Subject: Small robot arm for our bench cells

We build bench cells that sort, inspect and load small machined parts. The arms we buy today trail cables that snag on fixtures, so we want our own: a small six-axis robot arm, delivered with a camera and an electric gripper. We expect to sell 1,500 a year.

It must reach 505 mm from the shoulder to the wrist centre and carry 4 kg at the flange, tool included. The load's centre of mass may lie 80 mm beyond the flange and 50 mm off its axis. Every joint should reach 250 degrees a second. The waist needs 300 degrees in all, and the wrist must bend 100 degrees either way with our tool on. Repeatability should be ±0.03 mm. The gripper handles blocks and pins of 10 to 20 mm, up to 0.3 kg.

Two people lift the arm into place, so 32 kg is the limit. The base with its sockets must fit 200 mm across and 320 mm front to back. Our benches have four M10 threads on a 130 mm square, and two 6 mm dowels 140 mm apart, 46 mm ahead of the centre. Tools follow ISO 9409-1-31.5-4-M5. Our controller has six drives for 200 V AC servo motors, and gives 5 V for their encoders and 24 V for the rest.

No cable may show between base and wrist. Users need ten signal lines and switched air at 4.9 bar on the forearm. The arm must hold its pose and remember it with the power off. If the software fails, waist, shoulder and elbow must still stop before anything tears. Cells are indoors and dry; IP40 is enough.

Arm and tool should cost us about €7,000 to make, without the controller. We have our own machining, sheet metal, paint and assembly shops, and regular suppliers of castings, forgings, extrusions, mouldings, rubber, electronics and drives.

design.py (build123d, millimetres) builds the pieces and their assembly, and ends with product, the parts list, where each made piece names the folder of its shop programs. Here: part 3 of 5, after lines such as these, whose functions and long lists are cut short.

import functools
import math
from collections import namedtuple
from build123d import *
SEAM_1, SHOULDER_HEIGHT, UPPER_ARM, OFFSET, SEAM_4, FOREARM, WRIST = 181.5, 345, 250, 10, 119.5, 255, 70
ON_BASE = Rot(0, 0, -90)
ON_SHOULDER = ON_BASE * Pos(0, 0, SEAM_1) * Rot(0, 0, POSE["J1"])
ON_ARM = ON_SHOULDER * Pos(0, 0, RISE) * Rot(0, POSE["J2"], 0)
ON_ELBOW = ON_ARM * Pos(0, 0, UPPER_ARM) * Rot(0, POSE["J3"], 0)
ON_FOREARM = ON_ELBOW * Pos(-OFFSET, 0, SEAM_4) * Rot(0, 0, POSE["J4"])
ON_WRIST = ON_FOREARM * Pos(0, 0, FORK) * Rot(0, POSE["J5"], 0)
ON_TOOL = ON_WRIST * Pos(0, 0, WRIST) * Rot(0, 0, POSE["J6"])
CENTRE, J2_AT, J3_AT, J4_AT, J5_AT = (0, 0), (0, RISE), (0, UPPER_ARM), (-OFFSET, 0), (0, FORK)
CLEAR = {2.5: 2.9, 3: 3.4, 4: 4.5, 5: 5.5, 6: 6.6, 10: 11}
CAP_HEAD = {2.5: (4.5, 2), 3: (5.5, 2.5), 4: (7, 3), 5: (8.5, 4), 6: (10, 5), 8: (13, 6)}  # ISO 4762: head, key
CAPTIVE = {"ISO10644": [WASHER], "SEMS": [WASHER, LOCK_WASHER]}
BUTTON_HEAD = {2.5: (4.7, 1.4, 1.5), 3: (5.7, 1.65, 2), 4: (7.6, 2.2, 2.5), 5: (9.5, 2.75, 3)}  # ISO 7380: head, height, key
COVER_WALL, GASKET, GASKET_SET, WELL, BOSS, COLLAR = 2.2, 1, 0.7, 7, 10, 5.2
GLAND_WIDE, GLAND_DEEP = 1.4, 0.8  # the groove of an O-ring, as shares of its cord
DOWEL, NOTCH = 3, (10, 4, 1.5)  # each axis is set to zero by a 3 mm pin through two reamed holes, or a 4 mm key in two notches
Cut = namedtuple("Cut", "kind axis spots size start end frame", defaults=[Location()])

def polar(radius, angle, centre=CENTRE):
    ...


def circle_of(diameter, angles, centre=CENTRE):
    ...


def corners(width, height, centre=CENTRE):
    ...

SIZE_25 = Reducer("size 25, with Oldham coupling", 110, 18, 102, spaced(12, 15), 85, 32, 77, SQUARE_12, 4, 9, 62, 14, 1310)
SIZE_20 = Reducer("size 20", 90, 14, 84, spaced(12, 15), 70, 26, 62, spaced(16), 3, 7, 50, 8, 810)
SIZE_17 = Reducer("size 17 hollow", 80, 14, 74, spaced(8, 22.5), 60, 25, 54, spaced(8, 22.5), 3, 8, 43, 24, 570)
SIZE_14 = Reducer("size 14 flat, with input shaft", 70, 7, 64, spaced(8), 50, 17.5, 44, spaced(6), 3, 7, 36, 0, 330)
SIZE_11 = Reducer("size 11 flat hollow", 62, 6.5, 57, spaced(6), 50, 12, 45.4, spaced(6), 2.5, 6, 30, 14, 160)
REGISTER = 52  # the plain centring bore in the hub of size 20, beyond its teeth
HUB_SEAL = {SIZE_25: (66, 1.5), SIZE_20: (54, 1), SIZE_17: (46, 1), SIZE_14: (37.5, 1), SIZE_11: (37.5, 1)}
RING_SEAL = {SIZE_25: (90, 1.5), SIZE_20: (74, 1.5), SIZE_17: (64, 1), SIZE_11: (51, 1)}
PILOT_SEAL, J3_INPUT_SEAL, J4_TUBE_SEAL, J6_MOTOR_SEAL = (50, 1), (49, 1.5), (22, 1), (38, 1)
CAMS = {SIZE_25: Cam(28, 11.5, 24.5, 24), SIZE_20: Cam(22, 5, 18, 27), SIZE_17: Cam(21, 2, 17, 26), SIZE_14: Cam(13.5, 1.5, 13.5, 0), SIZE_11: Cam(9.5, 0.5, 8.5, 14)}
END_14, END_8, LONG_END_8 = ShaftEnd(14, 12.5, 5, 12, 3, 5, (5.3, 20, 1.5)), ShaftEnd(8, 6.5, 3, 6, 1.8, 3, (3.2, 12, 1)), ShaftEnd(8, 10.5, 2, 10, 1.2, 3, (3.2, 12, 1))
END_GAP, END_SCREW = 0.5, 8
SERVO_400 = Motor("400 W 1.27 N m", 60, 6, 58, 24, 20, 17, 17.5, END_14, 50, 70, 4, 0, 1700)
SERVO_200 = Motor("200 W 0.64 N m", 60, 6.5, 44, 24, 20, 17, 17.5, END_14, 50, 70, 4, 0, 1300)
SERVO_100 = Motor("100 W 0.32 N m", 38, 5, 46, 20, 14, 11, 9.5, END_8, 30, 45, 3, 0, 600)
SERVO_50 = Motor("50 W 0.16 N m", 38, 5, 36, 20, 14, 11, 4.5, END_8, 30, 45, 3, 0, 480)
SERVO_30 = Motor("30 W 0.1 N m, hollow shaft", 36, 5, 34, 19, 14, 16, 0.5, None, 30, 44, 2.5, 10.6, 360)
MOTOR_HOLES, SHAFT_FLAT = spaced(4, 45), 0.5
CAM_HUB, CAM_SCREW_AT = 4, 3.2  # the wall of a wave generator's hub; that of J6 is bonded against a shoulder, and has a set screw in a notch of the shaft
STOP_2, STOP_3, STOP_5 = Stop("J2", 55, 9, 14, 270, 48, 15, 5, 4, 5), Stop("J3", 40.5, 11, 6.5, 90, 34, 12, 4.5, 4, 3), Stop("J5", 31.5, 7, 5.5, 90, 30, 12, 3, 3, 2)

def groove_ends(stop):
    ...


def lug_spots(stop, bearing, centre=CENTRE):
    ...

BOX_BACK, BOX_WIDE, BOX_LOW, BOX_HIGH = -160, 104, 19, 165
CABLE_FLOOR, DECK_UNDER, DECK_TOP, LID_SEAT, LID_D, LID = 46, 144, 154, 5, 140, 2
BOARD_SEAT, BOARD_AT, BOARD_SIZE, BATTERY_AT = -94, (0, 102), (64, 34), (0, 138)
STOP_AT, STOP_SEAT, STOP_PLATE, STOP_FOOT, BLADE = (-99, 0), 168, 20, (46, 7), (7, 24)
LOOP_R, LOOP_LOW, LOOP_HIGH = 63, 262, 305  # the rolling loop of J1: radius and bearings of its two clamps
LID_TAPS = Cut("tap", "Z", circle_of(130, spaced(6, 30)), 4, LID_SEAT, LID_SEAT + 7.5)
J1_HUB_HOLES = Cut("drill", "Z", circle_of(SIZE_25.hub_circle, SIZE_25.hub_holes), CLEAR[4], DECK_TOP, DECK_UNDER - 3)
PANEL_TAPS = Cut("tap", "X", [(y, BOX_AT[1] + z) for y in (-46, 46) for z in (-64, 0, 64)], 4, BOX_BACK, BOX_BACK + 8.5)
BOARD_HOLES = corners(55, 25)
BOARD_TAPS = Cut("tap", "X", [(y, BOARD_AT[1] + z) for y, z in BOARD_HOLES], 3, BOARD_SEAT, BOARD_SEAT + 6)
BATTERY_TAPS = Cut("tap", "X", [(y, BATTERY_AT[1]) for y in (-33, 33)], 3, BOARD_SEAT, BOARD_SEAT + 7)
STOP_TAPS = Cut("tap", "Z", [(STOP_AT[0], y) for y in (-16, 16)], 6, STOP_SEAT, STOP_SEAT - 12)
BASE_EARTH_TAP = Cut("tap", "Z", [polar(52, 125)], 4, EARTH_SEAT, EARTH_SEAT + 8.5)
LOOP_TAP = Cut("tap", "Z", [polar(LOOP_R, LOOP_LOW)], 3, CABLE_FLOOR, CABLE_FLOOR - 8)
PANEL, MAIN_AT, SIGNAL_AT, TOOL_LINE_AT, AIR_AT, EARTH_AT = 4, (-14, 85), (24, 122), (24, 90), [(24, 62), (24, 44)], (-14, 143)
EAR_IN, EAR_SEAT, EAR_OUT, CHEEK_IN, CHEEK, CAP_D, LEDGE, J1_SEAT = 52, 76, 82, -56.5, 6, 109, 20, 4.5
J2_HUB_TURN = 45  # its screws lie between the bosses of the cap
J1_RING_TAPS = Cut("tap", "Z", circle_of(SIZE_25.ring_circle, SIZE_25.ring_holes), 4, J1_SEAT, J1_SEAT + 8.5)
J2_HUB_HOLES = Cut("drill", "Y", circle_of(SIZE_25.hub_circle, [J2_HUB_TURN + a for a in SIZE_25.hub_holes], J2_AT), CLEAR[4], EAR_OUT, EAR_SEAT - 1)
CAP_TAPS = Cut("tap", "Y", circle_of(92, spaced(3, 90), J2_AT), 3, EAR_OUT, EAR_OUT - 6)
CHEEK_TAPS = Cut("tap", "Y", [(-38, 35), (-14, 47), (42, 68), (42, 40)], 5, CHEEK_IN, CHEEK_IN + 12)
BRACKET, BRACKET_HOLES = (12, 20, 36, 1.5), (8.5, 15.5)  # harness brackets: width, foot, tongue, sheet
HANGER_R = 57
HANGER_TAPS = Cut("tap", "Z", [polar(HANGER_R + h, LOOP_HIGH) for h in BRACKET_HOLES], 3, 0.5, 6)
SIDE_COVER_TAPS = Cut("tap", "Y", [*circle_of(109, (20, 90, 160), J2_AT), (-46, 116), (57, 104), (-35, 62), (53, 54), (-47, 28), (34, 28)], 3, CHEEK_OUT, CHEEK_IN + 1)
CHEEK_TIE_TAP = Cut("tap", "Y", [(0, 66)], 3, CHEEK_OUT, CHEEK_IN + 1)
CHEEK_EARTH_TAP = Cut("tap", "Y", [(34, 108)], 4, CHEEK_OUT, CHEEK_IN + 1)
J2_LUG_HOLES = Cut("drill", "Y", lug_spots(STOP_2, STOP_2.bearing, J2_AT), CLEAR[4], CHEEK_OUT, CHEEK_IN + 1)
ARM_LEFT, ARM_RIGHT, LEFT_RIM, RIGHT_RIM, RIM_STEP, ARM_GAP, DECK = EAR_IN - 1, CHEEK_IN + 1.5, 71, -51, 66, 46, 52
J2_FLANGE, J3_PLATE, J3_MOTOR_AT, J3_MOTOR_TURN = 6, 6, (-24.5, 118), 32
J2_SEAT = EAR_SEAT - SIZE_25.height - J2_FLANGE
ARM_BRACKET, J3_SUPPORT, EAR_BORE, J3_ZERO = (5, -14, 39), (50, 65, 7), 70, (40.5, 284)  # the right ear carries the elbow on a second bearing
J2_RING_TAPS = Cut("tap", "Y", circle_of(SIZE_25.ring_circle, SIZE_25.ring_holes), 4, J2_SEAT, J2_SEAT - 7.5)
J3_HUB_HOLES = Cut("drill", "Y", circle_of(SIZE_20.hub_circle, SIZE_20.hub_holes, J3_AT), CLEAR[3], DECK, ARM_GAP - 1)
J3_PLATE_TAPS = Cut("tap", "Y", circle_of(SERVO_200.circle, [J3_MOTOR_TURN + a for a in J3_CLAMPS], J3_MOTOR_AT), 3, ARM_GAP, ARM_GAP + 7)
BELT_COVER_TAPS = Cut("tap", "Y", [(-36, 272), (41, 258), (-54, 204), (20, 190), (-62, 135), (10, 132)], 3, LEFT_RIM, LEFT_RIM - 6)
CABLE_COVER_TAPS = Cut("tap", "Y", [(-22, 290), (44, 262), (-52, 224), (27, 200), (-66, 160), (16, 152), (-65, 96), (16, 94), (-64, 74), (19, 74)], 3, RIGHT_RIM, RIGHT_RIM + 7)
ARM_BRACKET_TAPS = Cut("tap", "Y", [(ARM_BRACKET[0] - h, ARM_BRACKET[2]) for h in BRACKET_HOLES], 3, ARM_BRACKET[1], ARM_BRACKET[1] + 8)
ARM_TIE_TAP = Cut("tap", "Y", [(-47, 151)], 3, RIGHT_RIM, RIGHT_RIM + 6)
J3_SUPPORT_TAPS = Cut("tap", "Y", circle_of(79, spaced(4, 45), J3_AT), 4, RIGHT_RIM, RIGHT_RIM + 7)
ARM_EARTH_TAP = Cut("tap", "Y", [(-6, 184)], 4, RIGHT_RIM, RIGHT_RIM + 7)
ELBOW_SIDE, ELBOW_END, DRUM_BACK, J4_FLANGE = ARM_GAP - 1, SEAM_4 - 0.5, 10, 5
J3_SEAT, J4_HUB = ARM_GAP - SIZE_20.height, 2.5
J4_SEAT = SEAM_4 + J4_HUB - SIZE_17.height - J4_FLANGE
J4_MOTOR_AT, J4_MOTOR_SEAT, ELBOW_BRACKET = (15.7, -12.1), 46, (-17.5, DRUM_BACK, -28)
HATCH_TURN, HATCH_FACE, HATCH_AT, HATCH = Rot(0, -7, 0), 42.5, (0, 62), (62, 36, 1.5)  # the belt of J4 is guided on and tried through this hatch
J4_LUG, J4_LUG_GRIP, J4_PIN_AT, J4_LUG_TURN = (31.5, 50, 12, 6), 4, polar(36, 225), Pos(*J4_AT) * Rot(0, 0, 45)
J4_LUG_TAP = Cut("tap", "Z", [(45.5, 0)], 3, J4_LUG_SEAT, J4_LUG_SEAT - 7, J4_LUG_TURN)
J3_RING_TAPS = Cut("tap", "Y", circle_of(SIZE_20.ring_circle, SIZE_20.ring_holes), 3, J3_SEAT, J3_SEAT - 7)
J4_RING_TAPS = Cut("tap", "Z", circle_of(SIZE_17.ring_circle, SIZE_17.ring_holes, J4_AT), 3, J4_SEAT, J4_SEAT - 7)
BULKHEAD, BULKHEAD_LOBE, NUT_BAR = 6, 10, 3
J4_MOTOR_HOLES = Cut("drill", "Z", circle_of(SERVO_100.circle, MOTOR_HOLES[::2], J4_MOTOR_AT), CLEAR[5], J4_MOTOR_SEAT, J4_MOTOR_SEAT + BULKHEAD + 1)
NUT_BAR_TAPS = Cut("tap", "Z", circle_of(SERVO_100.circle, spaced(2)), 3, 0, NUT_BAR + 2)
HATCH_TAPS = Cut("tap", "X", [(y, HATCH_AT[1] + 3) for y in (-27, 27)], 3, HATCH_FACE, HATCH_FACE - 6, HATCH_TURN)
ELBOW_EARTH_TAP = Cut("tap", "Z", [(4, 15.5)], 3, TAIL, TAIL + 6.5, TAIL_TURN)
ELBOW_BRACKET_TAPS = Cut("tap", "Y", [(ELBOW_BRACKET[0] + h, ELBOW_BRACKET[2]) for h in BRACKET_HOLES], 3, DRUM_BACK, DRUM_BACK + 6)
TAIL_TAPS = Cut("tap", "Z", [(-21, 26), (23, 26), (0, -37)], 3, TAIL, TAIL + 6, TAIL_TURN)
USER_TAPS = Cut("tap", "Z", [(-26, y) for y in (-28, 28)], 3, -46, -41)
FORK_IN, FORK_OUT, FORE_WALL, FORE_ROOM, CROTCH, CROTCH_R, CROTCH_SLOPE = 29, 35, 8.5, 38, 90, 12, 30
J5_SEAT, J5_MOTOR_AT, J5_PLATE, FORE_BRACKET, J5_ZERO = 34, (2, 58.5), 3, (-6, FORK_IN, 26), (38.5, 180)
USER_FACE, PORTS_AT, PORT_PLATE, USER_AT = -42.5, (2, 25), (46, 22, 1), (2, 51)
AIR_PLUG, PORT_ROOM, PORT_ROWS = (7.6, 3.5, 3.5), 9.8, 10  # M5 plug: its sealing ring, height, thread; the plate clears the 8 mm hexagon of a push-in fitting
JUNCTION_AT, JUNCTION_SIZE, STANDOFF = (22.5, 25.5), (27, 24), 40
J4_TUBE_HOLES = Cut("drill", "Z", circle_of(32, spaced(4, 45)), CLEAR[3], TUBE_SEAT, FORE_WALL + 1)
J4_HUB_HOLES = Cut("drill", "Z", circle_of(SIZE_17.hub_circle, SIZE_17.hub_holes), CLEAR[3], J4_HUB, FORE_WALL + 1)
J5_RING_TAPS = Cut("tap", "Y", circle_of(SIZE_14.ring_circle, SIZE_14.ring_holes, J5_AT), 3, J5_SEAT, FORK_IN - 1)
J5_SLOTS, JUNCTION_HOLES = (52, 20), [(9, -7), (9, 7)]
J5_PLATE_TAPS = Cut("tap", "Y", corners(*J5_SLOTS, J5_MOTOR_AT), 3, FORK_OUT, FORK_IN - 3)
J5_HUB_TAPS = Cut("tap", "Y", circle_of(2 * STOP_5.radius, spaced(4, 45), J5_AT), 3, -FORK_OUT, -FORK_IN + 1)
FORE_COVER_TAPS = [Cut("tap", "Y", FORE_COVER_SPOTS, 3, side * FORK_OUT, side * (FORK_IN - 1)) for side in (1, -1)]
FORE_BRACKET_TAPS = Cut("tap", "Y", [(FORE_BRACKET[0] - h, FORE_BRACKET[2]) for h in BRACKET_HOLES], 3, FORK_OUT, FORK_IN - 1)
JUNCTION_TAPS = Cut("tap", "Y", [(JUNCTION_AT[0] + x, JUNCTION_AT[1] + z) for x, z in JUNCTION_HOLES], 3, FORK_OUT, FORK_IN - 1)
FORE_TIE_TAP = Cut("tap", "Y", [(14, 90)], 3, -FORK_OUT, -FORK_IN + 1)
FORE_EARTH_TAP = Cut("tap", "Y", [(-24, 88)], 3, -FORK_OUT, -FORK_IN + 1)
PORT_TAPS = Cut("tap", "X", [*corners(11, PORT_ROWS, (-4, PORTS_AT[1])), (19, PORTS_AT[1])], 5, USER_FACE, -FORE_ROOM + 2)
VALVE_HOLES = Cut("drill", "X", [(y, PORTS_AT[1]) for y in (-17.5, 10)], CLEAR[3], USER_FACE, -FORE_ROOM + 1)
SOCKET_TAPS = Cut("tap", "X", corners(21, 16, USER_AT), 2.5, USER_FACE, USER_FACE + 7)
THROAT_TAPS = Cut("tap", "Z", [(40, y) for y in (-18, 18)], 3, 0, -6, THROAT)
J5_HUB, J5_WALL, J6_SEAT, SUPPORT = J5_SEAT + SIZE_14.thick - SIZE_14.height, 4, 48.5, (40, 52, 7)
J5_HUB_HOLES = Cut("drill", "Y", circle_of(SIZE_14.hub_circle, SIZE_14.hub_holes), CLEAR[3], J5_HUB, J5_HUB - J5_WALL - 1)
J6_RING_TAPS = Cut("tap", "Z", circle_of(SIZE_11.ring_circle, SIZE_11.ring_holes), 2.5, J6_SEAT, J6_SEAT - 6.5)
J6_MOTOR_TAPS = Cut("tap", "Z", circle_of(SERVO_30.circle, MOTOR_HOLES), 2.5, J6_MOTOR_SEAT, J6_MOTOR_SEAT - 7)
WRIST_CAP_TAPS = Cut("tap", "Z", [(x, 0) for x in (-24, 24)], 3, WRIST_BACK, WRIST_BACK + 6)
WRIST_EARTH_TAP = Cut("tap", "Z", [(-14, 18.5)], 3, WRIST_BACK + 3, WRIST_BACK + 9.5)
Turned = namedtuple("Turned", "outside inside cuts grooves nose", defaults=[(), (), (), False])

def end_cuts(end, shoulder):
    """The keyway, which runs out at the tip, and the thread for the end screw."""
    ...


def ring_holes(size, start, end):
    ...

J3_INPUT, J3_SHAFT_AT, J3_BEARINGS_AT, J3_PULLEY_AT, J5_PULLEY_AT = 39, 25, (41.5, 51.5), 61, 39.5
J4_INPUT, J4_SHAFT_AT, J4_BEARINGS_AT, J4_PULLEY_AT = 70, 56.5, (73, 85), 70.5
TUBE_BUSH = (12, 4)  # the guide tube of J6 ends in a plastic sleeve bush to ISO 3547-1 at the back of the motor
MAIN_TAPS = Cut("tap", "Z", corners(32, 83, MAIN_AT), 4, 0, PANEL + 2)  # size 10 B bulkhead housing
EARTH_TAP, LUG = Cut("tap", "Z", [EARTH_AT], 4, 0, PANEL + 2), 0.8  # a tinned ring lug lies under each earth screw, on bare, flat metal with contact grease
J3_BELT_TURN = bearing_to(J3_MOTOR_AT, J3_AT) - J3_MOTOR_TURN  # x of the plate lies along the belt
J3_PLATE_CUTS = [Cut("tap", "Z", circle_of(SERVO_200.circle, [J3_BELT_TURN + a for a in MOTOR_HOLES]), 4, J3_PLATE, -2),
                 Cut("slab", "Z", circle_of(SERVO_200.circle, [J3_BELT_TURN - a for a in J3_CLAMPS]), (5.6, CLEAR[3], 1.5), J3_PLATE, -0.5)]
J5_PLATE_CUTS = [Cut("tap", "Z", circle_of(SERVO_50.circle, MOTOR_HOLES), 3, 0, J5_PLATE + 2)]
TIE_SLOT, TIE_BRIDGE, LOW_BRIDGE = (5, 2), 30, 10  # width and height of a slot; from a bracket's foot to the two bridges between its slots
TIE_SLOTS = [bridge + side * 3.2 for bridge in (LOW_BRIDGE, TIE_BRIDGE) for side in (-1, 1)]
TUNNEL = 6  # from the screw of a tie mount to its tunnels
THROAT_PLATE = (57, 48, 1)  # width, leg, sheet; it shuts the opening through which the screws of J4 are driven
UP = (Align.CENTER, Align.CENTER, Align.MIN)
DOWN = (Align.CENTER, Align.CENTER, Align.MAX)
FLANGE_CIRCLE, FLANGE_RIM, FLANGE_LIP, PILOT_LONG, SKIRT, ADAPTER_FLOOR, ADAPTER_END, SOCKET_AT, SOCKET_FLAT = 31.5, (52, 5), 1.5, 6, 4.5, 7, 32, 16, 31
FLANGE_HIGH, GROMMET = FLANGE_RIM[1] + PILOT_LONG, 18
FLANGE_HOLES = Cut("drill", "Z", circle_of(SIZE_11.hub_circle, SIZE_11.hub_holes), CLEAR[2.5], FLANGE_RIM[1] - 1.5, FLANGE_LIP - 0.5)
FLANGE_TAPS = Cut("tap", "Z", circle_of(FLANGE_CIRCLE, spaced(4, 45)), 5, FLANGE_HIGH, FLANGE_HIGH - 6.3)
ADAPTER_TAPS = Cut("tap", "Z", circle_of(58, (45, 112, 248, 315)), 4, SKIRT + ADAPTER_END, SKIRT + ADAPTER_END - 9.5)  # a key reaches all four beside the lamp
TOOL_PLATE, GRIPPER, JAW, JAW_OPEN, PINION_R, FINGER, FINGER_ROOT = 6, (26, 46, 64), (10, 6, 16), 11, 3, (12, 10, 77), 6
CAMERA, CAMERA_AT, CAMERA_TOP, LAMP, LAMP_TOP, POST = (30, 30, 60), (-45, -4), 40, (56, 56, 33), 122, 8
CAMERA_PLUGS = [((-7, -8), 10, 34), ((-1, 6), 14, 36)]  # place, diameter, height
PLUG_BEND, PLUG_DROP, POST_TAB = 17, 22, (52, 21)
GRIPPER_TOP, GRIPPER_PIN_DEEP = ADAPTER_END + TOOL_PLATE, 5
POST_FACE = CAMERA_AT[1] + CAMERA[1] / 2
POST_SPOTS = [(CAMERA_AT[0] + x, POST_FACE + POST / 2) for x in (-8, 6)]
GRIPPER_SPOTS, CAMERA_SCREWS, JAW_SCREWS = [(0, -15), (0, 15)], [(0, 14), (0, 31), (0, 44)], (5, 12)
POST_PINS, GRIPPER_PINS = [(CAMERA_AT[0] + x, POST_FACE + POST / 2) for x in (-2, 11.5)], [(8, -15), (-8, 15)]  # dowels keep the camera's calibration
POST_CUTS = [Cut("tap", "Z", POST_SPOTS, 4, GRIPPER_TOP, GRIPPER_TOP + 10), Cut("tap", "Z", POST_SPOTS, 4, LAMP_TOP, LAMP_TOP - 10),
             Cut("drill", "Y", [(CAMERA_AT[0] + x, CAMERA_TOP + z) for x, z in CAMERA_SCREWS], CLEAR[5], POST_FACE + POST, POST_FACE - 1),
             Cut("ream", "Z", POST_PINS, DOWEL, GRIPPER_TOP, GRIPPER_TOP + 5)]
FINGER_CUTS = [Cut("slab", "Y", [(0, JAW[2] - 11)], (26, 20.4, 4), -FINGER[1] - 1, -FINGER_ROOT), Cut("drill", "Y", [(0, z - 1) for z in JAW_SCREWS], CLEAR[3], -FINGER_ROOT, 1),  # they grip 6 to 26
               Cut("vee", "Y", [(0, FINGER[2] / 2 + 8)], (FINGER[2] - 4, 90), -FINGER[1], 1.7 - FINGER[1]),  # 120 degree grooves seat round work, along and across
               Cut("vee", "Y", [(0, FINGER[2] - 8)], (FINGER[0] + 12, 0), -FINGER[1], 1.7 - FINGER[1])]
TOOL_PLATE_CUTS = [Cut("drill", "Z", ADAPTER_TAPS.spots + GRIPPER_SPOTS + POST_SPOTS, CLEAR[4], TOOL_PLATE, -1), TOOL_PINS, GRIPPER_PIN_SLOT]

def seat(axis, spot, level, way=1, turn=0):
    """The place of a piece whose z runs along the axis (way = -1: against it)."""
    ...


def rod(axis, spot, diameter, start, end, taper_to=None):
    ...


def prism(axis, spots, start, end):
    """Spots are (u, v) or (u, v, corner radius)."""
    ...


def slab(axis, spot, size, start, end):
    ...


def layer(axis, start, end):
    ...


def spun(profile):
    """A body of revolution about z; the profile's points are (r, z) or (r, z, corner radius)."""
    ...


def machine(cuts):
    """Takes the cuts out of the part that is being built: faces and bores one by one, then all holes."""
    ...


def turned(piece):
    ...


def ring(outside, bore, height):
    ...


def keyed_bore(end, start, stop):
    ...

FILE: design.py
def make_j3_motor_plate():
    """It slides in its slots to tension the belt"""
    with BuildPart() as plate:
        with BuildSketch():
            Circle(39)
            with Locations(Rot(0, 0, J3_BELT_TURN) * Pos(-10, 10)):
                Rectangle(80, 80, mode=Mode.INTERSECT)
            Circle(SERVO_200.pilot / 2 + 0.2, mode=Mode.SUBTRACT)
        extrude(amount=J3_PLATE)
        machine(J3_PLATE_CUTS)
    return plate.part


def make_j4_nut_bar():
    reach = SERVO_100.circle / 2 + 3
    with BuildPart() as bar:
        with BuildSketch():
            SlotOverall(2 * reach, 7)
            Circle(10)
            Circle(SERVO_100.shaft / 2 + 1.5, mode=Mode.SUBTRACT)
        extrude(amount=NUT_BAR)
        machine([NUT_BAR_TAPS])
    return bar.part


def make_elbow_hatch():
    with BuildPart() as plate:
        with BuildSketch():
            with Locations(HATCH_AT):
                RectangleRounded(*HATCH[:2], 5)
            with Locations(*HATCH_TAPS.spots):
                Circle(CLEAR[3] / 2, mode=Mode.SUBTRACT)
        extrude(amount=HATCH[2])
    return plate.part


def make_j5_motor_plate():
    """It slides in its slots to tension the belt"""
    with BuildPart() as plate:
        with BuildSketch():
            RectangleRounded(62, 44, 4)
            Circle(SERVO_50.pilot / 2 + 0.2, mode=Mode.SUBTRACT)
            with Locations(*corners(*J5_SLOTS)):
                SlotOverall(5.4, CLEAR[3], rotation=90, mode=Mode.SUBTRACT)
        extrude(amount=J5_PLATE)
        machine(J5_PLATE_CUTS)
    return plate.part


def make_harness_bracket():
    width, foot, tongue, t = BRACKET
    with BuildPart() as bracket:
        add(prism("Y", [(foot, 0), (0, 0, 2 * t), (0, tongue), (t, tongue), (t, t, t), (foot, t)], -width / 2, width / 2))
        with Locations(*[(x, 0, t) for x in BRACKET_HOLES]):
            Hole(CLEAR[3] / 2)
        with Locations(*[(0, 0, z) for z in TIE_SLOTS]):
            Box(3 * t, *TIE_SLOT, mode=Mode.SUBTRACT)
    return bracket.part


def make_throat_plate():
    width, leg, t = THROAT_PLATE
    fold = 2 * CROTCH_SLOPE
    far = polar(leg, 180 + fold)
    with BuildPart() as plate:
        add(prism("Y", [(leg, 0), (0, 0, CROTCH_R), far, polar(t, 90 + fold, far), (-t * math.tan(math.radians(CROTCH_SLOPE)), t, CROTCH_R + t), (leg, t)], -width / 2, width / 2))
        with Locations(*[(*s, t) for s in THROAT_TAPS.spots]):
            Hole(CLEAR[3] / 2)
    return plate.part


def board(size, holes):
    with BuildPart() as laminate:
        with BuildSketch():
            RectangleRounded(*size, 2)
        extrude(amount=1.6)
        with Locations(*holes):
            Hole(1.6)
    return laminate.part


def make_battery_board():
    return board(BOARD_SIZE, BOARD_HOLES)


def make_junction_board():
    return board(JUNCTION_SIZE, JUNCTION_HOLES)


# ================================================================ the tool
def make_tool_plate():
    with BuildPart() as plate:
        with BuildSketch():
            Circle(34)
            with Locations((CAMERA_AT[0] - CAMERA[0] / 2, POST_FACE - 1)):
                RectangleRounded(*POST_TAB, 2, align=Align.MIN)
        extrude(amount=TOOL_PLATE)
        machine(TOOL_PLATE_CUTS)
    return plate.part


def make_camera_post():
    with BuildPart() as post:
        with Locations((CAMERA_AT[0], POST_FACE + POST / 2, GRIPPER_TOP)):
            Box(CAMERA[0], POST, LAMP_TOP - GRIPPER_TOP, align=UP)
        machine(POST_CUTS)
    return post.part


def make_finger():
    with BuildPart() as finger:
        Box(*FINGER, align=(Align.CENTER, Align.MAX, Align.MIN))
        machine(FINGER_CUTS)
    return finger.part


# ================================================================ bought units
def screw_sizes(standard):
    kind, size = standard.split(" M")
    return kind, *map(float, size.split("x"))


def make_washer_screw(d, length, washers):
    plain, level = make_screw(f"ISO4762 M{d}x{length}"), 0
    with BuildPart() as screw:
        for across, thick in washers:
            with Locations((0, 0, level)):
                Cylinder(across / 2, thick, align=UP)
            level += thick
        add(Pos(0, 0, level) * plain)
    return screw.part


def make_screw(standard):
    kind, d, length = screw_sizes(standard)
    if kind in CAPTIVE:
        return make_washer_screw(d, length, [sizes[d] for sizes in CAPTIVE[kind]])
    head, high, key = {"ISO4762": lambda: (CAP_HEAD[d][0], d, CAP_HEAD[d][1]), "ISO7380": lambda: BUTTON_HEAD[d], "ISO4026": lambda: (d, 0, d / 2)}[kind]()
    crown = {"ISO4762": [(head / 2, 0), (head / 2, 0.9 * high), (0.45 * head, high)], "ISO4026": [],
             "ISO7380": [(head / 2, 0), (head / 2, 0.15 * high), (0.45 * head, 0.45 * high), (0.36 * head, 0.78 * high), (0.24 * head, high)]}[kind]
    with BuildPart() as screw:
        with BuildSketch(Plane.XZ):
            Polygon((0, -length), (0.38 * d, -length), (d / 2, 0.12 * d - length), (d / 2, 0), *crown, (0, high), align=None)
        revolve(axis=Axis.Z)
        with BuildSketch(Plane.XY.offset(high)):
            RegularPolygon(key / 2, 6, major_radius=False)
        extrude(amount=-0.42 * d, mode=Mode.SUBTRACT)
    return screw.part


def make_o_ring(bore, cord):
    with BuildPart() as seal:
        Torus((bore + cord) / 2, cord / 2)
    return seal.part


def make_pin(diameter, length):
    return turned(Turned([(diameter, length)]))


def make_key(wide, high, length):
    with BuildPart() as key:
        with BuildSketch():
            SlotOverall(length, wide)
        extrude(amount=high)
    return key.part


def make_washer(bore, outside, thick):
    return ring(outside, bore, thick)


def make_circlip(bore, thick):
    """For a bore, as it lies in its groove."""
    groove = round(1.05 * bore)
    with BuildPart() as clip:
        with BuildSketch():
            Circle(groove / 2)
            Circle(groove / 2 - 0.1 * bore, mode=Mode.SUBTRACT)
            Rectangle(bore, bore / 4, align=(Align.MIN, Align.CENTER), mode=Mode.SUBTRACT)
        extrude(amount=thick)
    return clip.part


def make_lip_seal(shaft, bore, width):
    """As it is sold: its rubber case is larger than the bore, its lip smaller than the shaft. Its open side, on z = 0, faces the grease."""
    wall = (bore - shaft) / 8
    case, lip, back = bore / 2 + 0.05, shaft / 2 - wall / 5, 0.74 * width
    with BuildPart() as seal:
        add(spun([(case - wall, 0), (case, 0), (case, width), (lip + wall, width), (lip, 0.72 * width), (lip, 0.6 * width), (lip + wall, 0.6 * width), (lip + 1.3 * wall, back), (case - wall, back)]))
    return seal.part


def make_fitting(standard):
    kind, sizes = standard.rsplit(" ", 1)
    maker = {"ORING": make_o_ring, "ISO2338": make_pin, "parallel key DIN 6885": make_key, "wide washer": make_washer, "circlip DIN 472": make_circlip, "NBR rotary shaft seal": make_lip_seal}[kind]
    return maker(*map(float, sizes.split("x")))


def gland(seal, face, way):
    """The groove for an O-ring in a face; it goes in that way along z."""
    bore, cord = seal
    return spun(corners(GLAND_WIDE * cord, GLAND_DEEP * cord, ((bore + cord) / 2, face + way * GLAND_DEEP * cord / 2)))


def raceway(size, play):
    """The vee of the crossed rollers between the hub and the outer ring."""
    r, middle, half = size.hub / 2 + play, (size.thick + 1) / 2, size.thick / 7
    return [(r, middle - half), (r + half, middle), (r, middle + half)]


def make_flexspline(size):
    """Flexspline, outer ring of the crossed roller bearing and, with an input shaft, that shaft's bearing lid."""
    cup, r, top = size.cup / 2 - 0.1, size.hub / 2 + 0.05, CAMS[size].top
    back = [(cup - 0.5, 0.8), (r, 0.8), (r, 0)] if size.bore else [(cup - 0.5, 1.4), (10, 1.4), (10, 8), (5.55, 8), (5.55, 2), (7.5, 2), (7.5, 0)]
    with BuildPart() as part:
        add(spun([*back, (size.ring / 2, 0), (size.ring / 2, size.thick), (r + 2, size.thick), (r + 2, size.thick - 1.5), (r, size.thick - 1.5),
                  *reversed(raceway(size, 0.05)), (r, 1.4), (cup, 1.4), (cup, top), (cup - 0.5, top)]))
        machine([ring_holes(size, size.thick, -1)])
        if size in RING_SEAL:
            add(gland(RING_SEAL[size], 0, 1), mode=Mode.SUBTRACT)
    return part.part


def make_circular_spline(size):
    """Circular spline and inner ring of the crossed roller bearing."""
    cup, teeth = size.cup / 2, CAMS[size].top - size.cup / 7
    with BuildPart() as part:
        add(spun([(cup + 1, 2), (size.hub / 2, 2), *raceway(size, 0), (size.hub / 2, size.height), (cup, size.height), (cup, teeth), (cup + 1, teeth)]))
        with Locations(*[(*s, size.height) for s in circle_of(size.hub_circle, size.hub_holes)]):
            Hole(size.screw / 2, size.thread)
        add(gland(HUB_SEAL[size], size.height, -1), mode=Mode.SUBTRACT)
        if size == SIZE_20:
            add(rod("Z", CENTRE, REGISTER, size.height, CAMS[size].top + 0.5), mode=Mode.SUBTRACT)
    return part.part

def make_wave_generator(size):
    cam, wide, (top, start, end, recess) = size.cup / 2 - 0.65, size.cup / 7, CAMS[size]
    with BuildPart() as part:
        with Locations((0, 0, top)):
            Cylinder(cam, wide, align=DOWN)
            Torus(cam - wide / 2, wide / 5, mode=Mode.SUBTRACT)
        if size == SIZE_14:
            add(rod("Z", CENTRE, 11, start, end))
            add(rod("Z", CENTRE, END_8.d, start, start - END_8.length))
            machine([cut._replace(frame=seat("Z", CENTRE, start, -1)) for cut in end_cuts(END_8, 0)])
            return part.part
        add(rod("Z", CENTRE, size.bore + 2 * CAM_HUB, start, end + 3 * (size == SIZE_11)))
        add(rod("Z", CENTRE, recess, end, size.height), mode=Mode.SUBTRACT)
        bore = rod("Z", CENTRE, size.bore, 0, end)
        if size == SIZE_25:
            add(keyed_bore(END_14, 0, end), mode=Mode.SUBTRACT)
        elif size == SIZE_11:
            add([bore, rod("X", (0, CAM_SCREW_AT), 3, 0, size.bore / 2 + CAM_HUB + 1)], mode=Mode.SUBTRACT)
        else:
            add(bore & layer("X", -99, size.bore / 2 - SHAFT_FLAT), mode=Mode.SUBTRACT)
    return part.part


def make_oil_seal(size):
    return ring(size.hub + 4.1, size.hub, 1.5)


def frame_section(motor, start, end):
    """A square frame with its corners cut away for the screws; the hollow motor is round."""
    if motor.bore:
        return rod("Z", CENTRE, motor.frame, start, end)
    across = motor.circle - CAP_HEAD[motor.screw][0] - 2
    return slab("Z", CENTRE, (motor.frame, motor.frame, 0), start, end) & Rot(0, 0, 45) * slab("Z", CENTRE, (across, across, 0), start, end)


def make_stator(motor):
    with BuildPart() as stator:
        Cylinder(motor.circle / 2 + motor.screw + 0.5 * bool(motor.bore), motor.flange, align=DOWN)
        if not motor.bore:
            Box(motor.frame, motor.frame, 99, mode=Mode.INTERSECT)
            Cylinder(motor.pilot / 2, 3 if motor.frame > 40 else 2.5, align=UP)
        add(frame_section(motor, -1, -motor.stator))
        add([rod("Z", CENTRE, 0.55 * motor.frame, -8, 5 - motor.stator), rod("Z", CENTRE, motor.shaft + 0.1, 3, -motor.stator)], mode=Mode.SUBTRACT)
        for spot in circle_of(motor.circle, MOTOR_HOLES):
            add([rod("Z", spot, CLEAR[motor.screw], 0, -motor.flange)] + [rod("Z", spot, 5, 0, -3)] * bool(motor.bore), mode=Mode.SUBTRACT)
        if motor.bore:
            add(gland(J6_MOTOR_SEAL, -motor.flange, 1), mode=Mode.SUBTRACT)
    return stator.part


def make_rotor(motor):
    brake, tail = -motor.stator - motor.brake / 2, -motor.stator - motor.brake - 3
    with BuildPart() as rotor:
        add(rod("Z", CENTRE, motor.shaft, tail, motor.reach))
        add(rod("Z", CENTRE, 0.55 * motor.frame - 1, -8.1, 5.1 - motor.stator))
        add(rod("Z", CENTRE, 0.7 * motor.frame, brake - 1, brake + 1))
        if end := motor.end:
            add(rod("Z", CENTRE, end.d, motor.reach, motor.reach + end.length))
            machine(end_cuts(end, motor.reach))
        else:
            add(rod("Z", CENTRE, SIZE_11.bore - 0.02, motor.reach, CAMS[SIZE_11].end - END_GAP))
            add(slab("X", (0, CAM_SCREW_AT), (20, 3, 0), SIZE_11.bore / 2 - SHAFT_FLAT, 20), mode=Mode.SUBTRACT)
            Hole(motor.bore / 2)
    return rotor.part


def make_brake(motor):
    middle = -motor.stator - motor.brake / 2
    with BuildPart() as brake:
        add(frame_section(motor, -motor.stator, -motor.stator - motor.brake))
        add([rod("Z", CENTRE, motor.shaft + 1, 0, -150), rod("Z", CENTRE, 0.7 * motor.frame + 1, middle - 1.2, middle + 1.2)], mode=Mode.SUBTRACT)
    return brake.part


def encoder_flat(motor, y=0):
    return seat("X", (y, -motor.stator - motor.brake - motor.encoder / 2), 16 if motor.frame > 40 else 10)


def sockets(motor):
    """Kind, mouth and size of the power socket and of the encoder's, whose two rows loop the bus through: on the flat, or on the hollow motor at the back."""
    large = motor.frame > 40
    mouths = [encoder_flat(motor, y) for y in ((-7, 7) if large else (-7.5, 7.5))]
    if motor.bore:
        mouths = [seat("Z", (-1, y), -motor.stator - motor.brake - motor.encoder, -1) for y in (-10, 10)]
    return list(zip(("Micro-Fit 2x3" if large else "JST PA 6", "DF11 2x6"), mouths, ((10.3, 7.3, 6) if large else (14.4, 5.7, 4.5), (14.4, 5.4, 4.5))))


def make_encoder(motor):
    front = -motor.stator - motor.brake
    with BuildPart() as encoder:
        add(rod("Z", CENTRE, min(motor.frame - 1, 46), front, front - motor.encoder) & layer("X", -99, encoder_flat(motor).position.X))
        add(rod("Z", CENTRE, motor.shaft + 0.6, front, front - 3.5), mode=Mode.SUBTRACT)
        add([mouth * slab("Z", CENTRE, (wide, high, 0), 0, -deep) for _, mouth, (wide, high, deep) in sockets(motor)], mode=Mode.SUBTRACT)
        if motor.bore:
            add([rod("Z", CENTRE, motor.bore, front, -150), rod("Z", CENTRE, TUBE_BUSH[0], front - motor.encoder + TUBE_BUSH[1], -150), encoder_flat(motor) * rod("Z", CENTRE, 3, 0, -4)], mode=Mode.SUBTRACT)
    return encoder.part


def make_bearing(bore, outside, width):
    """Inner ring, and outer ring with the balls."""
    race = bore + 0.32 * (outside - bore)
    track, balls = [spun([(race / 2 + 0.3 + play, width / 4), (race / 2 - 0.7 + play, width / 2), (race / 2 + 0.3 + play, 3 * width / 4)]) for play in (0, 0.05)]
    return ring(race, bore, width) - track, ring(outside, race + 0.1, width) + balls


def make_tie_mount():
    with BuildPart() as mount:
        Box(19, 8, 5, align=UP)
        with Locations((0, 0, 5)):
            CounterBoreHole(CLEAR[3] / 2, 3.2, 3)
        with Locations((-TUNNEL, 0, 2.3), (TUNNEL, 0, 2.3)):
            Box(4.4, 8, 2.2, mode=Mode.SUBTRACT)
    return mount.part


def make_main_socket():
    with BuildPart() as socket:
        add([slab("Z", CENTRE, (43, 93, 4), 0, 4), slab("Z", CENTRE, (43, 73, 6), 4, 28), slab("Z", CENTRE, (34, 64, 3), 0, -10)])
        add(slab("Z", CENTRE, (35, 65, 3), 16, 28), mode=Mode.SUBTRACT)
        with Locations((0, 0, 16)), GridLocations(5, 8, 6, 7):
            Cylinder(0.8, 9, align=UP)
        for y in (-1, 1):  # locking levers
            add(slab("Z", (0, 24 * y), (51, 24, 2), 12, 32) - slab("Z", CENTRE, (42, 72, 5.5), 0, 40))
        machine([Cut("drill", "Z", corners(32, 83), CLEAR[4], 4, -1)])
    return socket.part


def make_bulkhead(thread, across, nose, inside):
    """A round socket or air union with a hexagon, and a threaded neck that passes the wall."""
    with BuildPart() as fitting:
        with BuildSketch():
            RegularPolygon(across / 2, 6, major_radius=False)
        extrude(amount=3)
        add(rod("Z", CENTRE, thread, -inside, nose))
        with Locations((0, 0, nose)):
            Hole(thread / 2 - 2, nose - 4)
    return fitting.part


def make_lock_nut(thread, across):
    with BuildPart() as nut:
        with BuildSketch():
            RegularPolygon(across / 2, 6, major_radius=False)
            Circle(thread / 2, mode=Mode.SUBTRACT)
        extrude(amount=4)
    return nut.part


def make_battery():
    with BuildPart() as pack:
        add([slab("Z", CENTRE, (74, 12, 4), 0, 2), slab("Z", CENTRE, (56, 31, 2), 0, 7)])
        add([rod("X", (y, 9), 14.5, -25, 25) for y in (-7.5, 7.5)])
        machine([Cut("drill", "Z", [(y, 0) for y, _ in BATTERY_TAPS.spots], CLEAR[3], 2, -1)])
    return pack.part


def make_standoff():
    with BuildPart() as standoff:
        with BuildSketch():
            RegularPolygon(2.75, 6, major_radius=False)
        extrude(amount=STANDOFF)
        Cylinder(1.5, 5, align=DOWN)
        with Locations((0, 0, STANDOFF)):
            Hole(1.5, 7)
    return standoff.part


def make_valve_block():
    """Air 1 feeds two double-solenoid valves with four outlets, which vent into the forearm; air 2 goes straight to the fifth"""
    with BuildPart() as block:
        add(slab("Z", (1, PORTS_AT[1] + 1), (44, 19, 1), 0, 9))
        add([slab("Z", (1, PORTS_AT[1] + 1 + z), (42, 9, 1), 9, 20) for z in (-4.75, 4.75)])
        add([rod("X", (PORTS_AT[1] + 1 + z, 4.5), 8, -21, -24) for z in (-4.75, 4.75)])
        with Locations(*VALVE_HOLES.spots):
            Hole(1.5, 7)
        with Locations(*PORT_TAPS.spots):
            Hole(1, 5)
    return block.part


def make_port_plate():
    with BuildPart() as plate:
        add(slab("Z", PORTS_AT, (*PORT_PLATE[:2], 3), 0, PORT_PLATE[2]))
        with BuildSketch():
            with Locations(*[(y, PORTS_AT[1]) for y, _ in PORT_TAPS.spots[:2]]):
                SlotCenterToCenter(PORT_ROWS, PORT_ROOM, rotation=90)
            for spots, diameter in ((PORT_TAPS.spots[4:], PORT_ROOM), (VALVE_HOLES.spots, CLEAR[3])):
                with Locations(*spots):
                    Circle(diameter / 2)
        extrude(amount=PORT_PLATE[2], mode=Mode.SUBTRACT)
    return plate.part


def make_air_plug():
    """It seals on the forearm's machined face, inside the opening of the port plate."""
    across, high, long = AIR_PLUG
    with BuildPart() as plug:
        add([rod("Z", CENTRE, 5, -long, 0), rod("Z", CENTRE, across, 0, high)])
        chamfer(plug.edges().sort_by(Axis.Z)[-1], 0.5)
        with BuildSketch(Plane.XY.offset(high)):
            RegularPolygon(1.5, 6, major_radius=False)
        extrude(amount=-2.5, mode=Mode.SUBTRACT)
    return plug.part


def make_user_socket():
    with BuildPart() as socket:
        add([slab("Z", CENTRE, (28, 23, 3), 0, 2), rod("Z", CENTRE, 15, -8, 2), rod("Z", CENTRE, 19, 2, 6)])
        chamfer(socket.edges().sort_by(Axis.Z)[-1], 1)
        machine([Cut("drill", "Z", corners(21, 16), CLEAR[2.5], 2, -1)])
    return socket.part


def make_angled_plug():
    with BuildPart() as plug:
        add(spun([(0, 0), (9, 0), (11, 6), (11, PLUG_BEND + 11, 6), (0, PLUG_BEND + 11)]))
        add(rod("X", (0, PLUG_BEND), 19, 0, PLUG_DROP, 16))
        Hole(6, 9)
    return plug.part


def make_gripper():
    room = make_gripper_rotor(0.05)
    with BuildPart() as gripper:
        add(slab("Z", CENTRE, (*GRIPPER[:2], 3), 0, GRIPPER[2]))
        for wide, low, high in ((14.4, 13.1, 8), (16.1, 8.05, 2.95), (10.1, 3, 0)):  # the jaws' guide
            add(slab("Z", CENTRE, (wide, 2 * (JAW_OPEN + JAW[1]), 0), GRIPPER[2] - low, GRIPPER[2] - high), mode=Mode.SUBTRACT)
        add(room, mode=Mode.SUBTRACT)
        with Locations(*GRIPPER_SPOTS):
            Hole(2, 8)
        with Locations(*GRIPPER_PINS):
            Hole(DOWEL / 2, GRIPPER_PIN_DEEP)
    return gripper.part


def make_gripper_rotor(play=0):
    """The armature, whose shaft ends in the pinion between the racks"""
    with BuildPart() as rotor:
        add([rod("Z", CENTRE, d + 2 * play, 12 - play, top + play) for d, top in ((16, 40), (2 * PINION_R, GRIPPER[2] - 9))])
    return rotor.part


def make_jaw():
    with BuildPart() as jaw:
        add([slab("Z", (0, JAW[1] / 2), (*JAW[:2], 0), -3, JAW[2]), slab("Z", (0, JAW[1] / 2), (16, JAW[1], 0), -8, -3)])
        add([slab("Z", (PINION_R + 2.1, y), (4, long, 0), -13, top) for y, long, top in ((-4, 20, -9), (JAW[1] / 2, JAW[1], -8))])  # its rack
        add([rod("Y", (0, z), 3, 0, JAW[1]) for z in JAW_SCREWS], mode=Mode.SUBTRACT)
    return jaw.part


def make_camera():
    """Body, lens and the necks of its two plugs"""
    with BuildPart() as camera:
        add(slab("Z", CENTRE, (*CAMERA[:2], 2), 0, CAMERA[2]))
        add([rod("Z", CENTRE, d, CAMERA[2] + a, CAMERA[2] + b) for d, a, b in ((25, 0, 26), (29, 4, 10), (29, 13, 20))])
        add([rod("Z", spot, d - 2, 0, -6) for spot, d, _ in CAMERA_PLUGS])
        add([rod("Y", spot, 5, CAMERA[1] / 2, CAMERA[1] / 2 - 9) for spot in CAMERA_SCREWS], mode=Mode.SUBTRACT)
    return camera.part


def make_camera_plug(diameter, height):
    r = diameter / 2
    with BuildPart() as plug:
        add(spun([(0, 6), (r - 1, 6), (r - 1, 0), (r, 0), (r, 9), (r - 0.6, 9), (r - 0.6, height - 10), (3.2, height), (0, height)]))
    return plug.part


def make_lamp():
    with BuildPart() as lamp:
        add(slab("Z", CENTRE, (*LAMP[:2], 1.5), 0, LAMP[2]))
        add([slab("Z", CENTRE, (LAMP[0] - 6, LAMP[1] - 6, 1), 6, LAMP[2]), rod("Z", CENTRE, 27, 0, 6)], mode=Mode.SUBTRACT)
        machine([Cut("drill", "Z", [(x - CAMERA_AT[0], y - CAMERA_AT[1]) for x, y in POST_SPOTS], CLEAR[4], 6, -1)])
    return lamp.part


# ================================================================ places
def heads(cut, above=0):
    """Where the screws of a pattern bear: so far above the mouth of its holes."""
    way = math.copysign(1, cut.start - cut.end)
    return [cut.frame * seat(cut.axis, spot, cut.start + way * above, way) for spot in cut.spots]


def heads_behind(cut, level):
    """The same for screws that enter from the other side than the drill."""
    return [cut.frame * seat(cut.axis, spot, level, cut.end - cut.start) for spot in cut.spots]


def on(link, places):
    return [link * place for place in places]


def motor_heads(motor):
    return [seat("Z", spot, -motor.flange, -1) for spot in circle_of(motor.circle, MOTOR_HOLES)]


def in_gland(seal, place):
    """An O-ring, and its place in a face whose z points out of the metal."""
    bore, cord = seal
    return f"ORING {bore}x{cord}", [place * Pos(0, 0, -GLAND_DEEP * cord / 2)]


def buffer_places(stop, face):
    lean = math.degrees(math.asin(stop.nose / stop.radius))
    return [seat("Y", polar(stop.radius, end), face + stop.depth, -1, end + way * (90 + lean)) for end, way in zip(groove_ends(stop), (1, -1))]


def lug_heads(stop, centre, level):
    return [seat("Y", spot, level, -1) for spot in lug_spots(stop, stop.bearing, centre)]


J1_GEAR = ON_SHOULDER * seat("Z", CENTRE, J1_SEAT, -1)
J1_HUB = ON_BASE * seat("Z", CENTRE, SEAM_1 + J1_SEAT, -1)
J1_MOTOR, J1_CAM = ON_BASE * seat("Z", CENTRE, DECK_UNDER, 1, 180), J1_HUB * Rot(0, 0, 180)
J2_GEAR = ON_ARM * seat("Y", CENTRE, J2_SEAT + J2_FLANGE)
J2_HUB = ON_SHOULDER * seat("Y", J2_AT, J2_SEAT + J2_FLANGE, 1, J2_HUB_TURN)
J2_MOTOR = ON_ARM * seat("Y", CENTRE, J2_SEAT)
J3_GEAR = ON_ELBOW * seat("Y", CENTRE, J3_SEAT)
J3_HUB = ON_ARM * seat("Y", J3_AT, J3_SEAT)
J3_MOTOR = ON_ARM * seat("Y", J3_MOTOR_AT, ARM_GAP - J3_PLATE, 1, J3_MOTOR_TURN - 90)
J3_WHEEL, J3_PINION = ON_ARM * seat("Y", J3_AT, J3_PULLEY_AT, 1, -90), J3_MOTOR * Pos(0, 0, SERVO_200.reach)
J4_GEAR = ON_ELBOW * seat("Z", J4_AT, J4_SEAT + J4_FLANGE)
J4_MOTOR = ON_ELBOW * seat("Z", J4_MOTOR_AT, J4_MOTOR_SEAT, 1, 180)
J4_WHEEL, J4_PINION = ON_ELBOW * seat("Z", J4_AT, J4_PULLEY_AT, -1, 90), J4_MOTOR * Pos(0, 0, SERVO_100.reach)
J5_GEAR = ON_FOREARM * seat("Y", J5_AT, J5_SEAT + SIZE_14.thick, -1)
J5_MOTOR = ON_FOREARM * seat("Y", J5_MOTOR_AT, FORK_OUT)
J5_WHEEL, J5_PINION = ON_FOREARM * seat("Y", J5_AT, J5_PULLEY_AT), J5_MOTOR * Pos(0, 0, SERVO_50.reach)
J6_MOTOR = ON_WRIST * Pos(0, 0, J6_SEAT)
FLANGE, ADAPTER = ON_TOOL * Pos(0, 0, -FLANGE_HIGH), ON_TOOL * Pos(0, 0, -SKIRT)
REAR_PANEL = ON_BASE * seat("X", CENTRE, BOX_BACK - PANEL)
JAWS = [ON_TOOL * Rot(0, 0, turn) * Pos(0, JAW_OPEN - 2, GRIPPER_TOP + GRIPPER[2]) for turn in (0, 180)]
TOOL_SOCKETS = [ON_TOOL * seat("Y", (0, SOCKET_AT), side * SOCKET_FLAT, side, 90) for side in (-1, 1)]
BRACKETS = [ON_SHOULDER * seat("Z", polar(HANGER_R, LOOP_HIGH), 0.5, -1, LOOP_HIGH),
            *[link * seat("Y", (x, z), y, -1, turn) for link, (x, y, z), turn in ((ON_ARM, ARM_BRACKET, 180), (ON_ELBOW, ELBOW_BRACKET, 0), (ON_FOREARM, FORE_BRACKET, 180))]]
TIE_MOUNTS = [link * heads(tap)[0] * Rot(0, 0, turn) for link, tap, turn in (
    (ON_BASE, LOOP_TAP, LOOP_LOW + 90), (ON_SHOULDER, CHEEK_TIE_TAP, 90), (ON_ARM, ARM_TIE_TAP, 70), (ON_FOREARM, FORE_TIE_TAP, 90))]
TIE_MOUNTS += [J6_MOTOR * encoder_flat(SERVO_30)]
# Reducers: size, place, and the links that carry the ring and the hub.
GEARS = {"J1": (SIZE_25, J1_GEAR, "shoulder", "base"), "J2": (SIZE_25, J2_GEAR, "upper arm", "shoulder"), "J3": (SIZE_20, J3_GEAR, "elbow", "upper arm"),
         "J4": (SIZE_17, J4_GEAR, "elbow", "forearm"), "J5": (SIZE_14, J5_GEAR, "forearm", "wrist"), "J6": (SIZE_11, J6_MOTOR, "wrist", "flange")}
# Keyed shaft ends, each with the place of its shoulder.
SHAFT_ENDS = {"J1 motor": (END_14, J1_MOTOR * Pos(0, 0, SERVO_400.reach)), "J2 motor": (END_14, J2_MOTOR * Pos(0, 0, SERVO_400.reach)), "J3 motor": (END_14, J3_PINION),
              "J3 input": (LONG_END_8, J3_WHEEL), "J4 motor": (END_8, J4_PINION), "J5 motor": (END_8, J5_PINION), "J5 input": (END_8, J5_WHEEL)}

# Name: standard, body, places. Cap screws are class 12.9 with zinc flake; all but those of covers and earth lugs get medium threadlocker, which also seals them.
# Each earth screw is locked by its spring washer, which also keeps the lug pressed as it settles.
SCREWS = {
    "Bottom plate screw": ("ISO7380 M4x8", "base", on(ON_BASE, heads(LID_TAPS, LID))),
    "Connector plate screw": ("ISO7380 M4x10", "base", on(ON_BASE, heads(PANEL_TAPS, PANEL))),
    "Main socket screw": ("ISO4762 M4x8", "base", on(REAR_PANEL, heads(MAIN_TAPS, 4))),
    "Earth screw": ("SEMS M4x8", "base", on(REAR_PANEL, heads_behind(EARTH_TAP, PANEL + LUG))),
    "Board screw": ("ISO7380 M3x6", "base", on(ON_BASE, heads(BOARD_TAPS, 1.6))),
    "Battery screw": ("ISO7380 M3x8", "base", on(ON_BASE, heads(BATTERY_TAPS, 2))),
    "Base earth screw": ("SEMS M4x10", "base", on(ON_BASE, heads(BASE_EARTH_TAP, LUG))),
    "J1 stop screw": ("ISO4762 M6x16", "base", on(ON_BASE, heads(STOP_TAPS, STOP_FOOT[1]))),
    "J1 hub screw": ("ISO4762 M4x16", "base", on(ON_BASE, heads_behind(J1_HUB_HOLES, DECK_UNDER))),
    "J1 motor screw": ("ISO4762 M4x12", "base", on(J1_MOTOR, motor_heads(SERVO_400))),
    "Base tie screw": ("ISO7380 M3x6", "base", [TIE_MOUNTS[0] * Pos(0, 0, 2)]),
    "J1 ring screw": ("ISO4762 M4x25", "shoulder", on(ON_SHOULDER, heads(J1_RING_TAPS, SIZE_25.thick))),
    "Hanger screw": ("ISO4762 M3x6", "shoulder", on(ON_SHOULDER, heads(HANGER_TAPS, BRACKET[3]))),
    "J2 hub screw": ("ISO4762 M4x12", "shoulder", on(ON_SHOULDER, heads(J2_HUB_HOLES))),
    "Cheek screw": ("ISO4762 M5x16", "shoulder", on(ON_SHOULDER, heads(CHEEK_TAPS, CHEEK))),
    "J2 stop screw": ("ISO7380 M4x12", "shoulder", on(ON_SHOULDER, heads(J2_LUG_HOLES))),
    "Shoulder earth screw": ("SEMS M4x8", "shoulder", on(ON_SHOULDER, heads(CHEEK_EARTH_TAP, LUG))),
    "Cheek tie screw": ("ISO7380 M3x6", "shoulder", [TIE_MOUNTS[1] * Pos(0, 0, 2)]),
    "Shoulder cap screw": ("ISO7380 M3x8", "shoulder", on(ON_SHOULDER, heads(CAP_TAPS, 3))),
    "Shoulder cover screw": ("ISO7380 M3x8", "shoulder", on(ON_SHOULDER, heads(SIDE_COVER_TAPS, 3 - GASKET_SET))),
    "J2 ring screw": ("ISO4762 M4x30", "upper arm", on(ON_ARM, heads(J2_RING_TAPS, J2_FLANGE + SIZE_25.thick))),
    "J2 motor screw": ("ISO4762 M4x12", "upper arm", on(J2_MOTOR, motor_heads(SERVO_400))),
    "J3 motor screw": ("ISO4762 M4x12", "upper arm", on(J3_MOTOR, motor_heads(SERVO_200))),
    "J3 plate screw": ("ISO10644 M3x12", "upper arm", on(ON_ARM, heads(J3_PLATE_TAPS, J3_PLATE))),
    "J3 hub screw": ("ISO4762 M3x16", "upper arm", on(ON_ARM, heads(J3_HUB_HOLES, 5))),
    "J3 stop screw": ("ISO7380 M4x12", "upper arm", on(ON_ARM, lug_heads(STOP_3, J3_AT, RIGHT_RIM - 5))),
    "J3 support screw": ("ISO7380 M4x10", "upper arm", on(ON_ARM, heads(J3_SUPPORT_TAPS, 5))),
    "Arm earth screw": ("SEMS M4x8", "upper arm", on(ON_ARM, heads(ARM_EARTH_TAP, LUG))),
    "Arm bracket screw": ("ISO4762 M3x6", "upper arm", on(ON_ARM, heads(ARM_BRACKET_TAPS, BRACKET[3]))),
    "Arm tie screw": ("ISO7380 M3x6", "upper arm", [TIE_MOUNTS[2] * Pos(0, 0, 2)]),
    "Belt cover screw": ("ISO7380 M3x8", "upper arm", on(ON_ARM, heads(BELT_COVER_TAPS, 3))),
    "Cable cover screw": ("ISO7380 M3x8", "upper arm", on(ON_ARM, heads(CABLE_COVER_TAPS, 3))),
    "J3 ring screw": ("ISO4762 M3x20", "elbow", on(ON_ELBOW, heads(J3_RING_TAPS, SIZE_20.thick))),
    "J4 ring screw": ("ISO4762 M3x25", "elbow", on(ON_ELBOW, heads(J4_RING_TAPS, J4_FLANGE + SIZE_17.thick))),
    "J4 motor screw": ("ISO4762 M3x14", "elbow", on(ON_ELBOW, heads(J4_MOTOR_HOLES, SERVO_100.flange))),
    "J4 stop screw": ("ISO7380 M3x10", "elbow", on(ON_ELBOW, heads(J4_LUG_TAP, J4_LUG_GRIP))),
    "Hatch screw": ("ISO7380 M3x6", "elbow", on(ON_ELBOW, heads(HATCH_TAPS, HATCH[2]))),
    "Elbow earth screw": ("SEMS M3x8", "elbow", on(ON_ELBOW, heads(ELBOW_EARTH_TAP, LUG))),
    "Elbow bracket screw": ("ISO7380 M3x6", "elbow", on(ON_ELBOW, heads(ELBOW_BRACKET_TAPS, BRACKET[3]))),
    "Elbow cap screw": ("ISO7380 M3x8", "elbow", on(ON_ELBOW, heads(TAIL_TAPS, 3))),
    "Blanking screw": ("ISO4762 M3x4", "elbow", on(ON_ELBOW, heads(USER_TAPS))),
    "J4 hub screw": ("ISO4762 M3x12", "forearm", on(ON_FOREARM, heads_behind(J4_HUB_HOLES, FORE_WALL))),
    "J4 tube screw": ("ISO7380 M3x8", "forearm", on(ON_FOREARM, heads_behind(J4_TUBE_HOLES, FORE_WALL))),
    "J5 ring screw": ("ISO4762 M3x12", "forearm", on(ON_FOREARM, heads(J5_RING_TAPS, SIZE_14.thick))),
    "J5 motor screw": ("ISO4762 M3x8", "forearm", on(J5_MOTOR, motor_heads(SERVO_50))),
    "J5 plate screw": ("ISO10644 M3x8", "forearm", on(ON_FOREARM, heads(J5_PLATE_TAPS, J5_PLATE))),
    "J5 stop screw": ("ISO7380 M3x10", "forearm", on(ON_FOREARM, lug_heads(STOP_5, J5_AT, -FORK_OUT - 3))),
    "Support hub screw": ("ISO4762 M3x8", "forearm", on(ON_FOREARM, heads(J5_HUB_TAPS, 3))),
    "Forearm earth screw": ("SEMS M3x8", "forearm", on(ON_FOREARM, heads(FORE_EARTH_TAP, LUG))),
    "Forearm bracket screw": ("ISO4762 M3x6", "forearm", on(ON_FOREARM, heads_behind(FORE_BRACKET_TAPS, FORK_IN - BRACKET[3]))),
    "Forearm tie screw": ("ISO7380 M3x6", "forearm", [TIE_MOUNTS[3] * Pos(0, 0, 2)]),
    "Junction screw": ("ISO7380 M3x6", "forearm", on(ON_FOREARM, heads_behind(JUNCTION_TAPS, FORK_IN - STANDOFF - 1.6))),
    "Valve screw": ("ISO4762 M3x10", "forearm", on(ON_FOREARM, heads(VALVE_HOLES, PORT_PLATE[2]))),
    "User socket screw": ("ISO7380 M2.5x6", "forearm", on(ON_FOREARM, heads(SOCKET_TAPS, 2))),
    "Throat screw": ("ISO7380 M3x5", "forearm", on(ON_FOREARM, heads(THROAT_TAPS, THROAT_PLATE[2]))),
    "Left cover screw": ("ISO7380 M3x8", "forearm", on(ON_FOREARM, heads(FORE_COVER_TAPS[0], 3))),
    "Right cover screw": ("ISO7380 M3x8", "forearm", on(ON_FOREARM, heads(FORE_COVER_TAPS[1], 3))),
    "J5 hub screw": ("ISO4762 M3x10", "wrist", on(ON_WRIST, heads_behind(J5_HUB_HOLES, J5_HUB - J5_WALL))),
    "J6 ring screw": ("ISO4762 M2.5x12", "wrist", on(ON_WRIST, heads(J6_RING_TAPS, SIZE_11.thick))),

    "J6 motor screw": ("ISO4762 M2.5x8", "wrist", on(ON_WRIST, heads(J6_MOTOR_TAPS, 2))),
    "Wrist tie screw": ("ISO7380 M3x5", "wrist", [TIE_MOUNTS[4] * Pos(0, 0, 2)]),
    "Wrist earth screw": ("SEMS M3x8", "wrist", on(ON_WRIST, heads(WRIST_EARTH_TAP, LUG))),
    "Wrist cap screw": ("ISO7380 M3x6", "wrist", on(ON_WRIST, heads(WRIST_CAP_TAPS, 3))),
    "J6 hub screw": ("ISO7380 M2.5x6", "flange", on(FLANGE, heads(FLANGE_HOLES))),
    "Flange screw": ("ISO4762 M5x12", "flange", on(FLANGE, heads(FLANGE_TAPS, ADAPTER_FLOOR))),
    "Tool plate screw": ("ISO4762 M4x14", "flange", on(ADAPTER, heads(ADAPTER_TAPS, TOOL_PLATE))),
    "Gripper screw": ("ISO4762 M4x12", "flange", [ON_TOOL * seat("Z", s, ADAPTER_END, -1) for s in GRIPPER_SPOTS]),
    "Post screw": ("ISO4762 M4x14", "flange", on(ON_TOOL, heads(POST_CUTS[0], TOOL_PLATE))),
    "Lamp screw": ("ISO4762 M4x14", "flange", on(ON_TOOL, heads(POST_CUTS[1], 6))),
    "Camera screw": ("ISO4762 M5x16", "flange", on(ON_TOOL, heads(POST_CUTS[2]))),
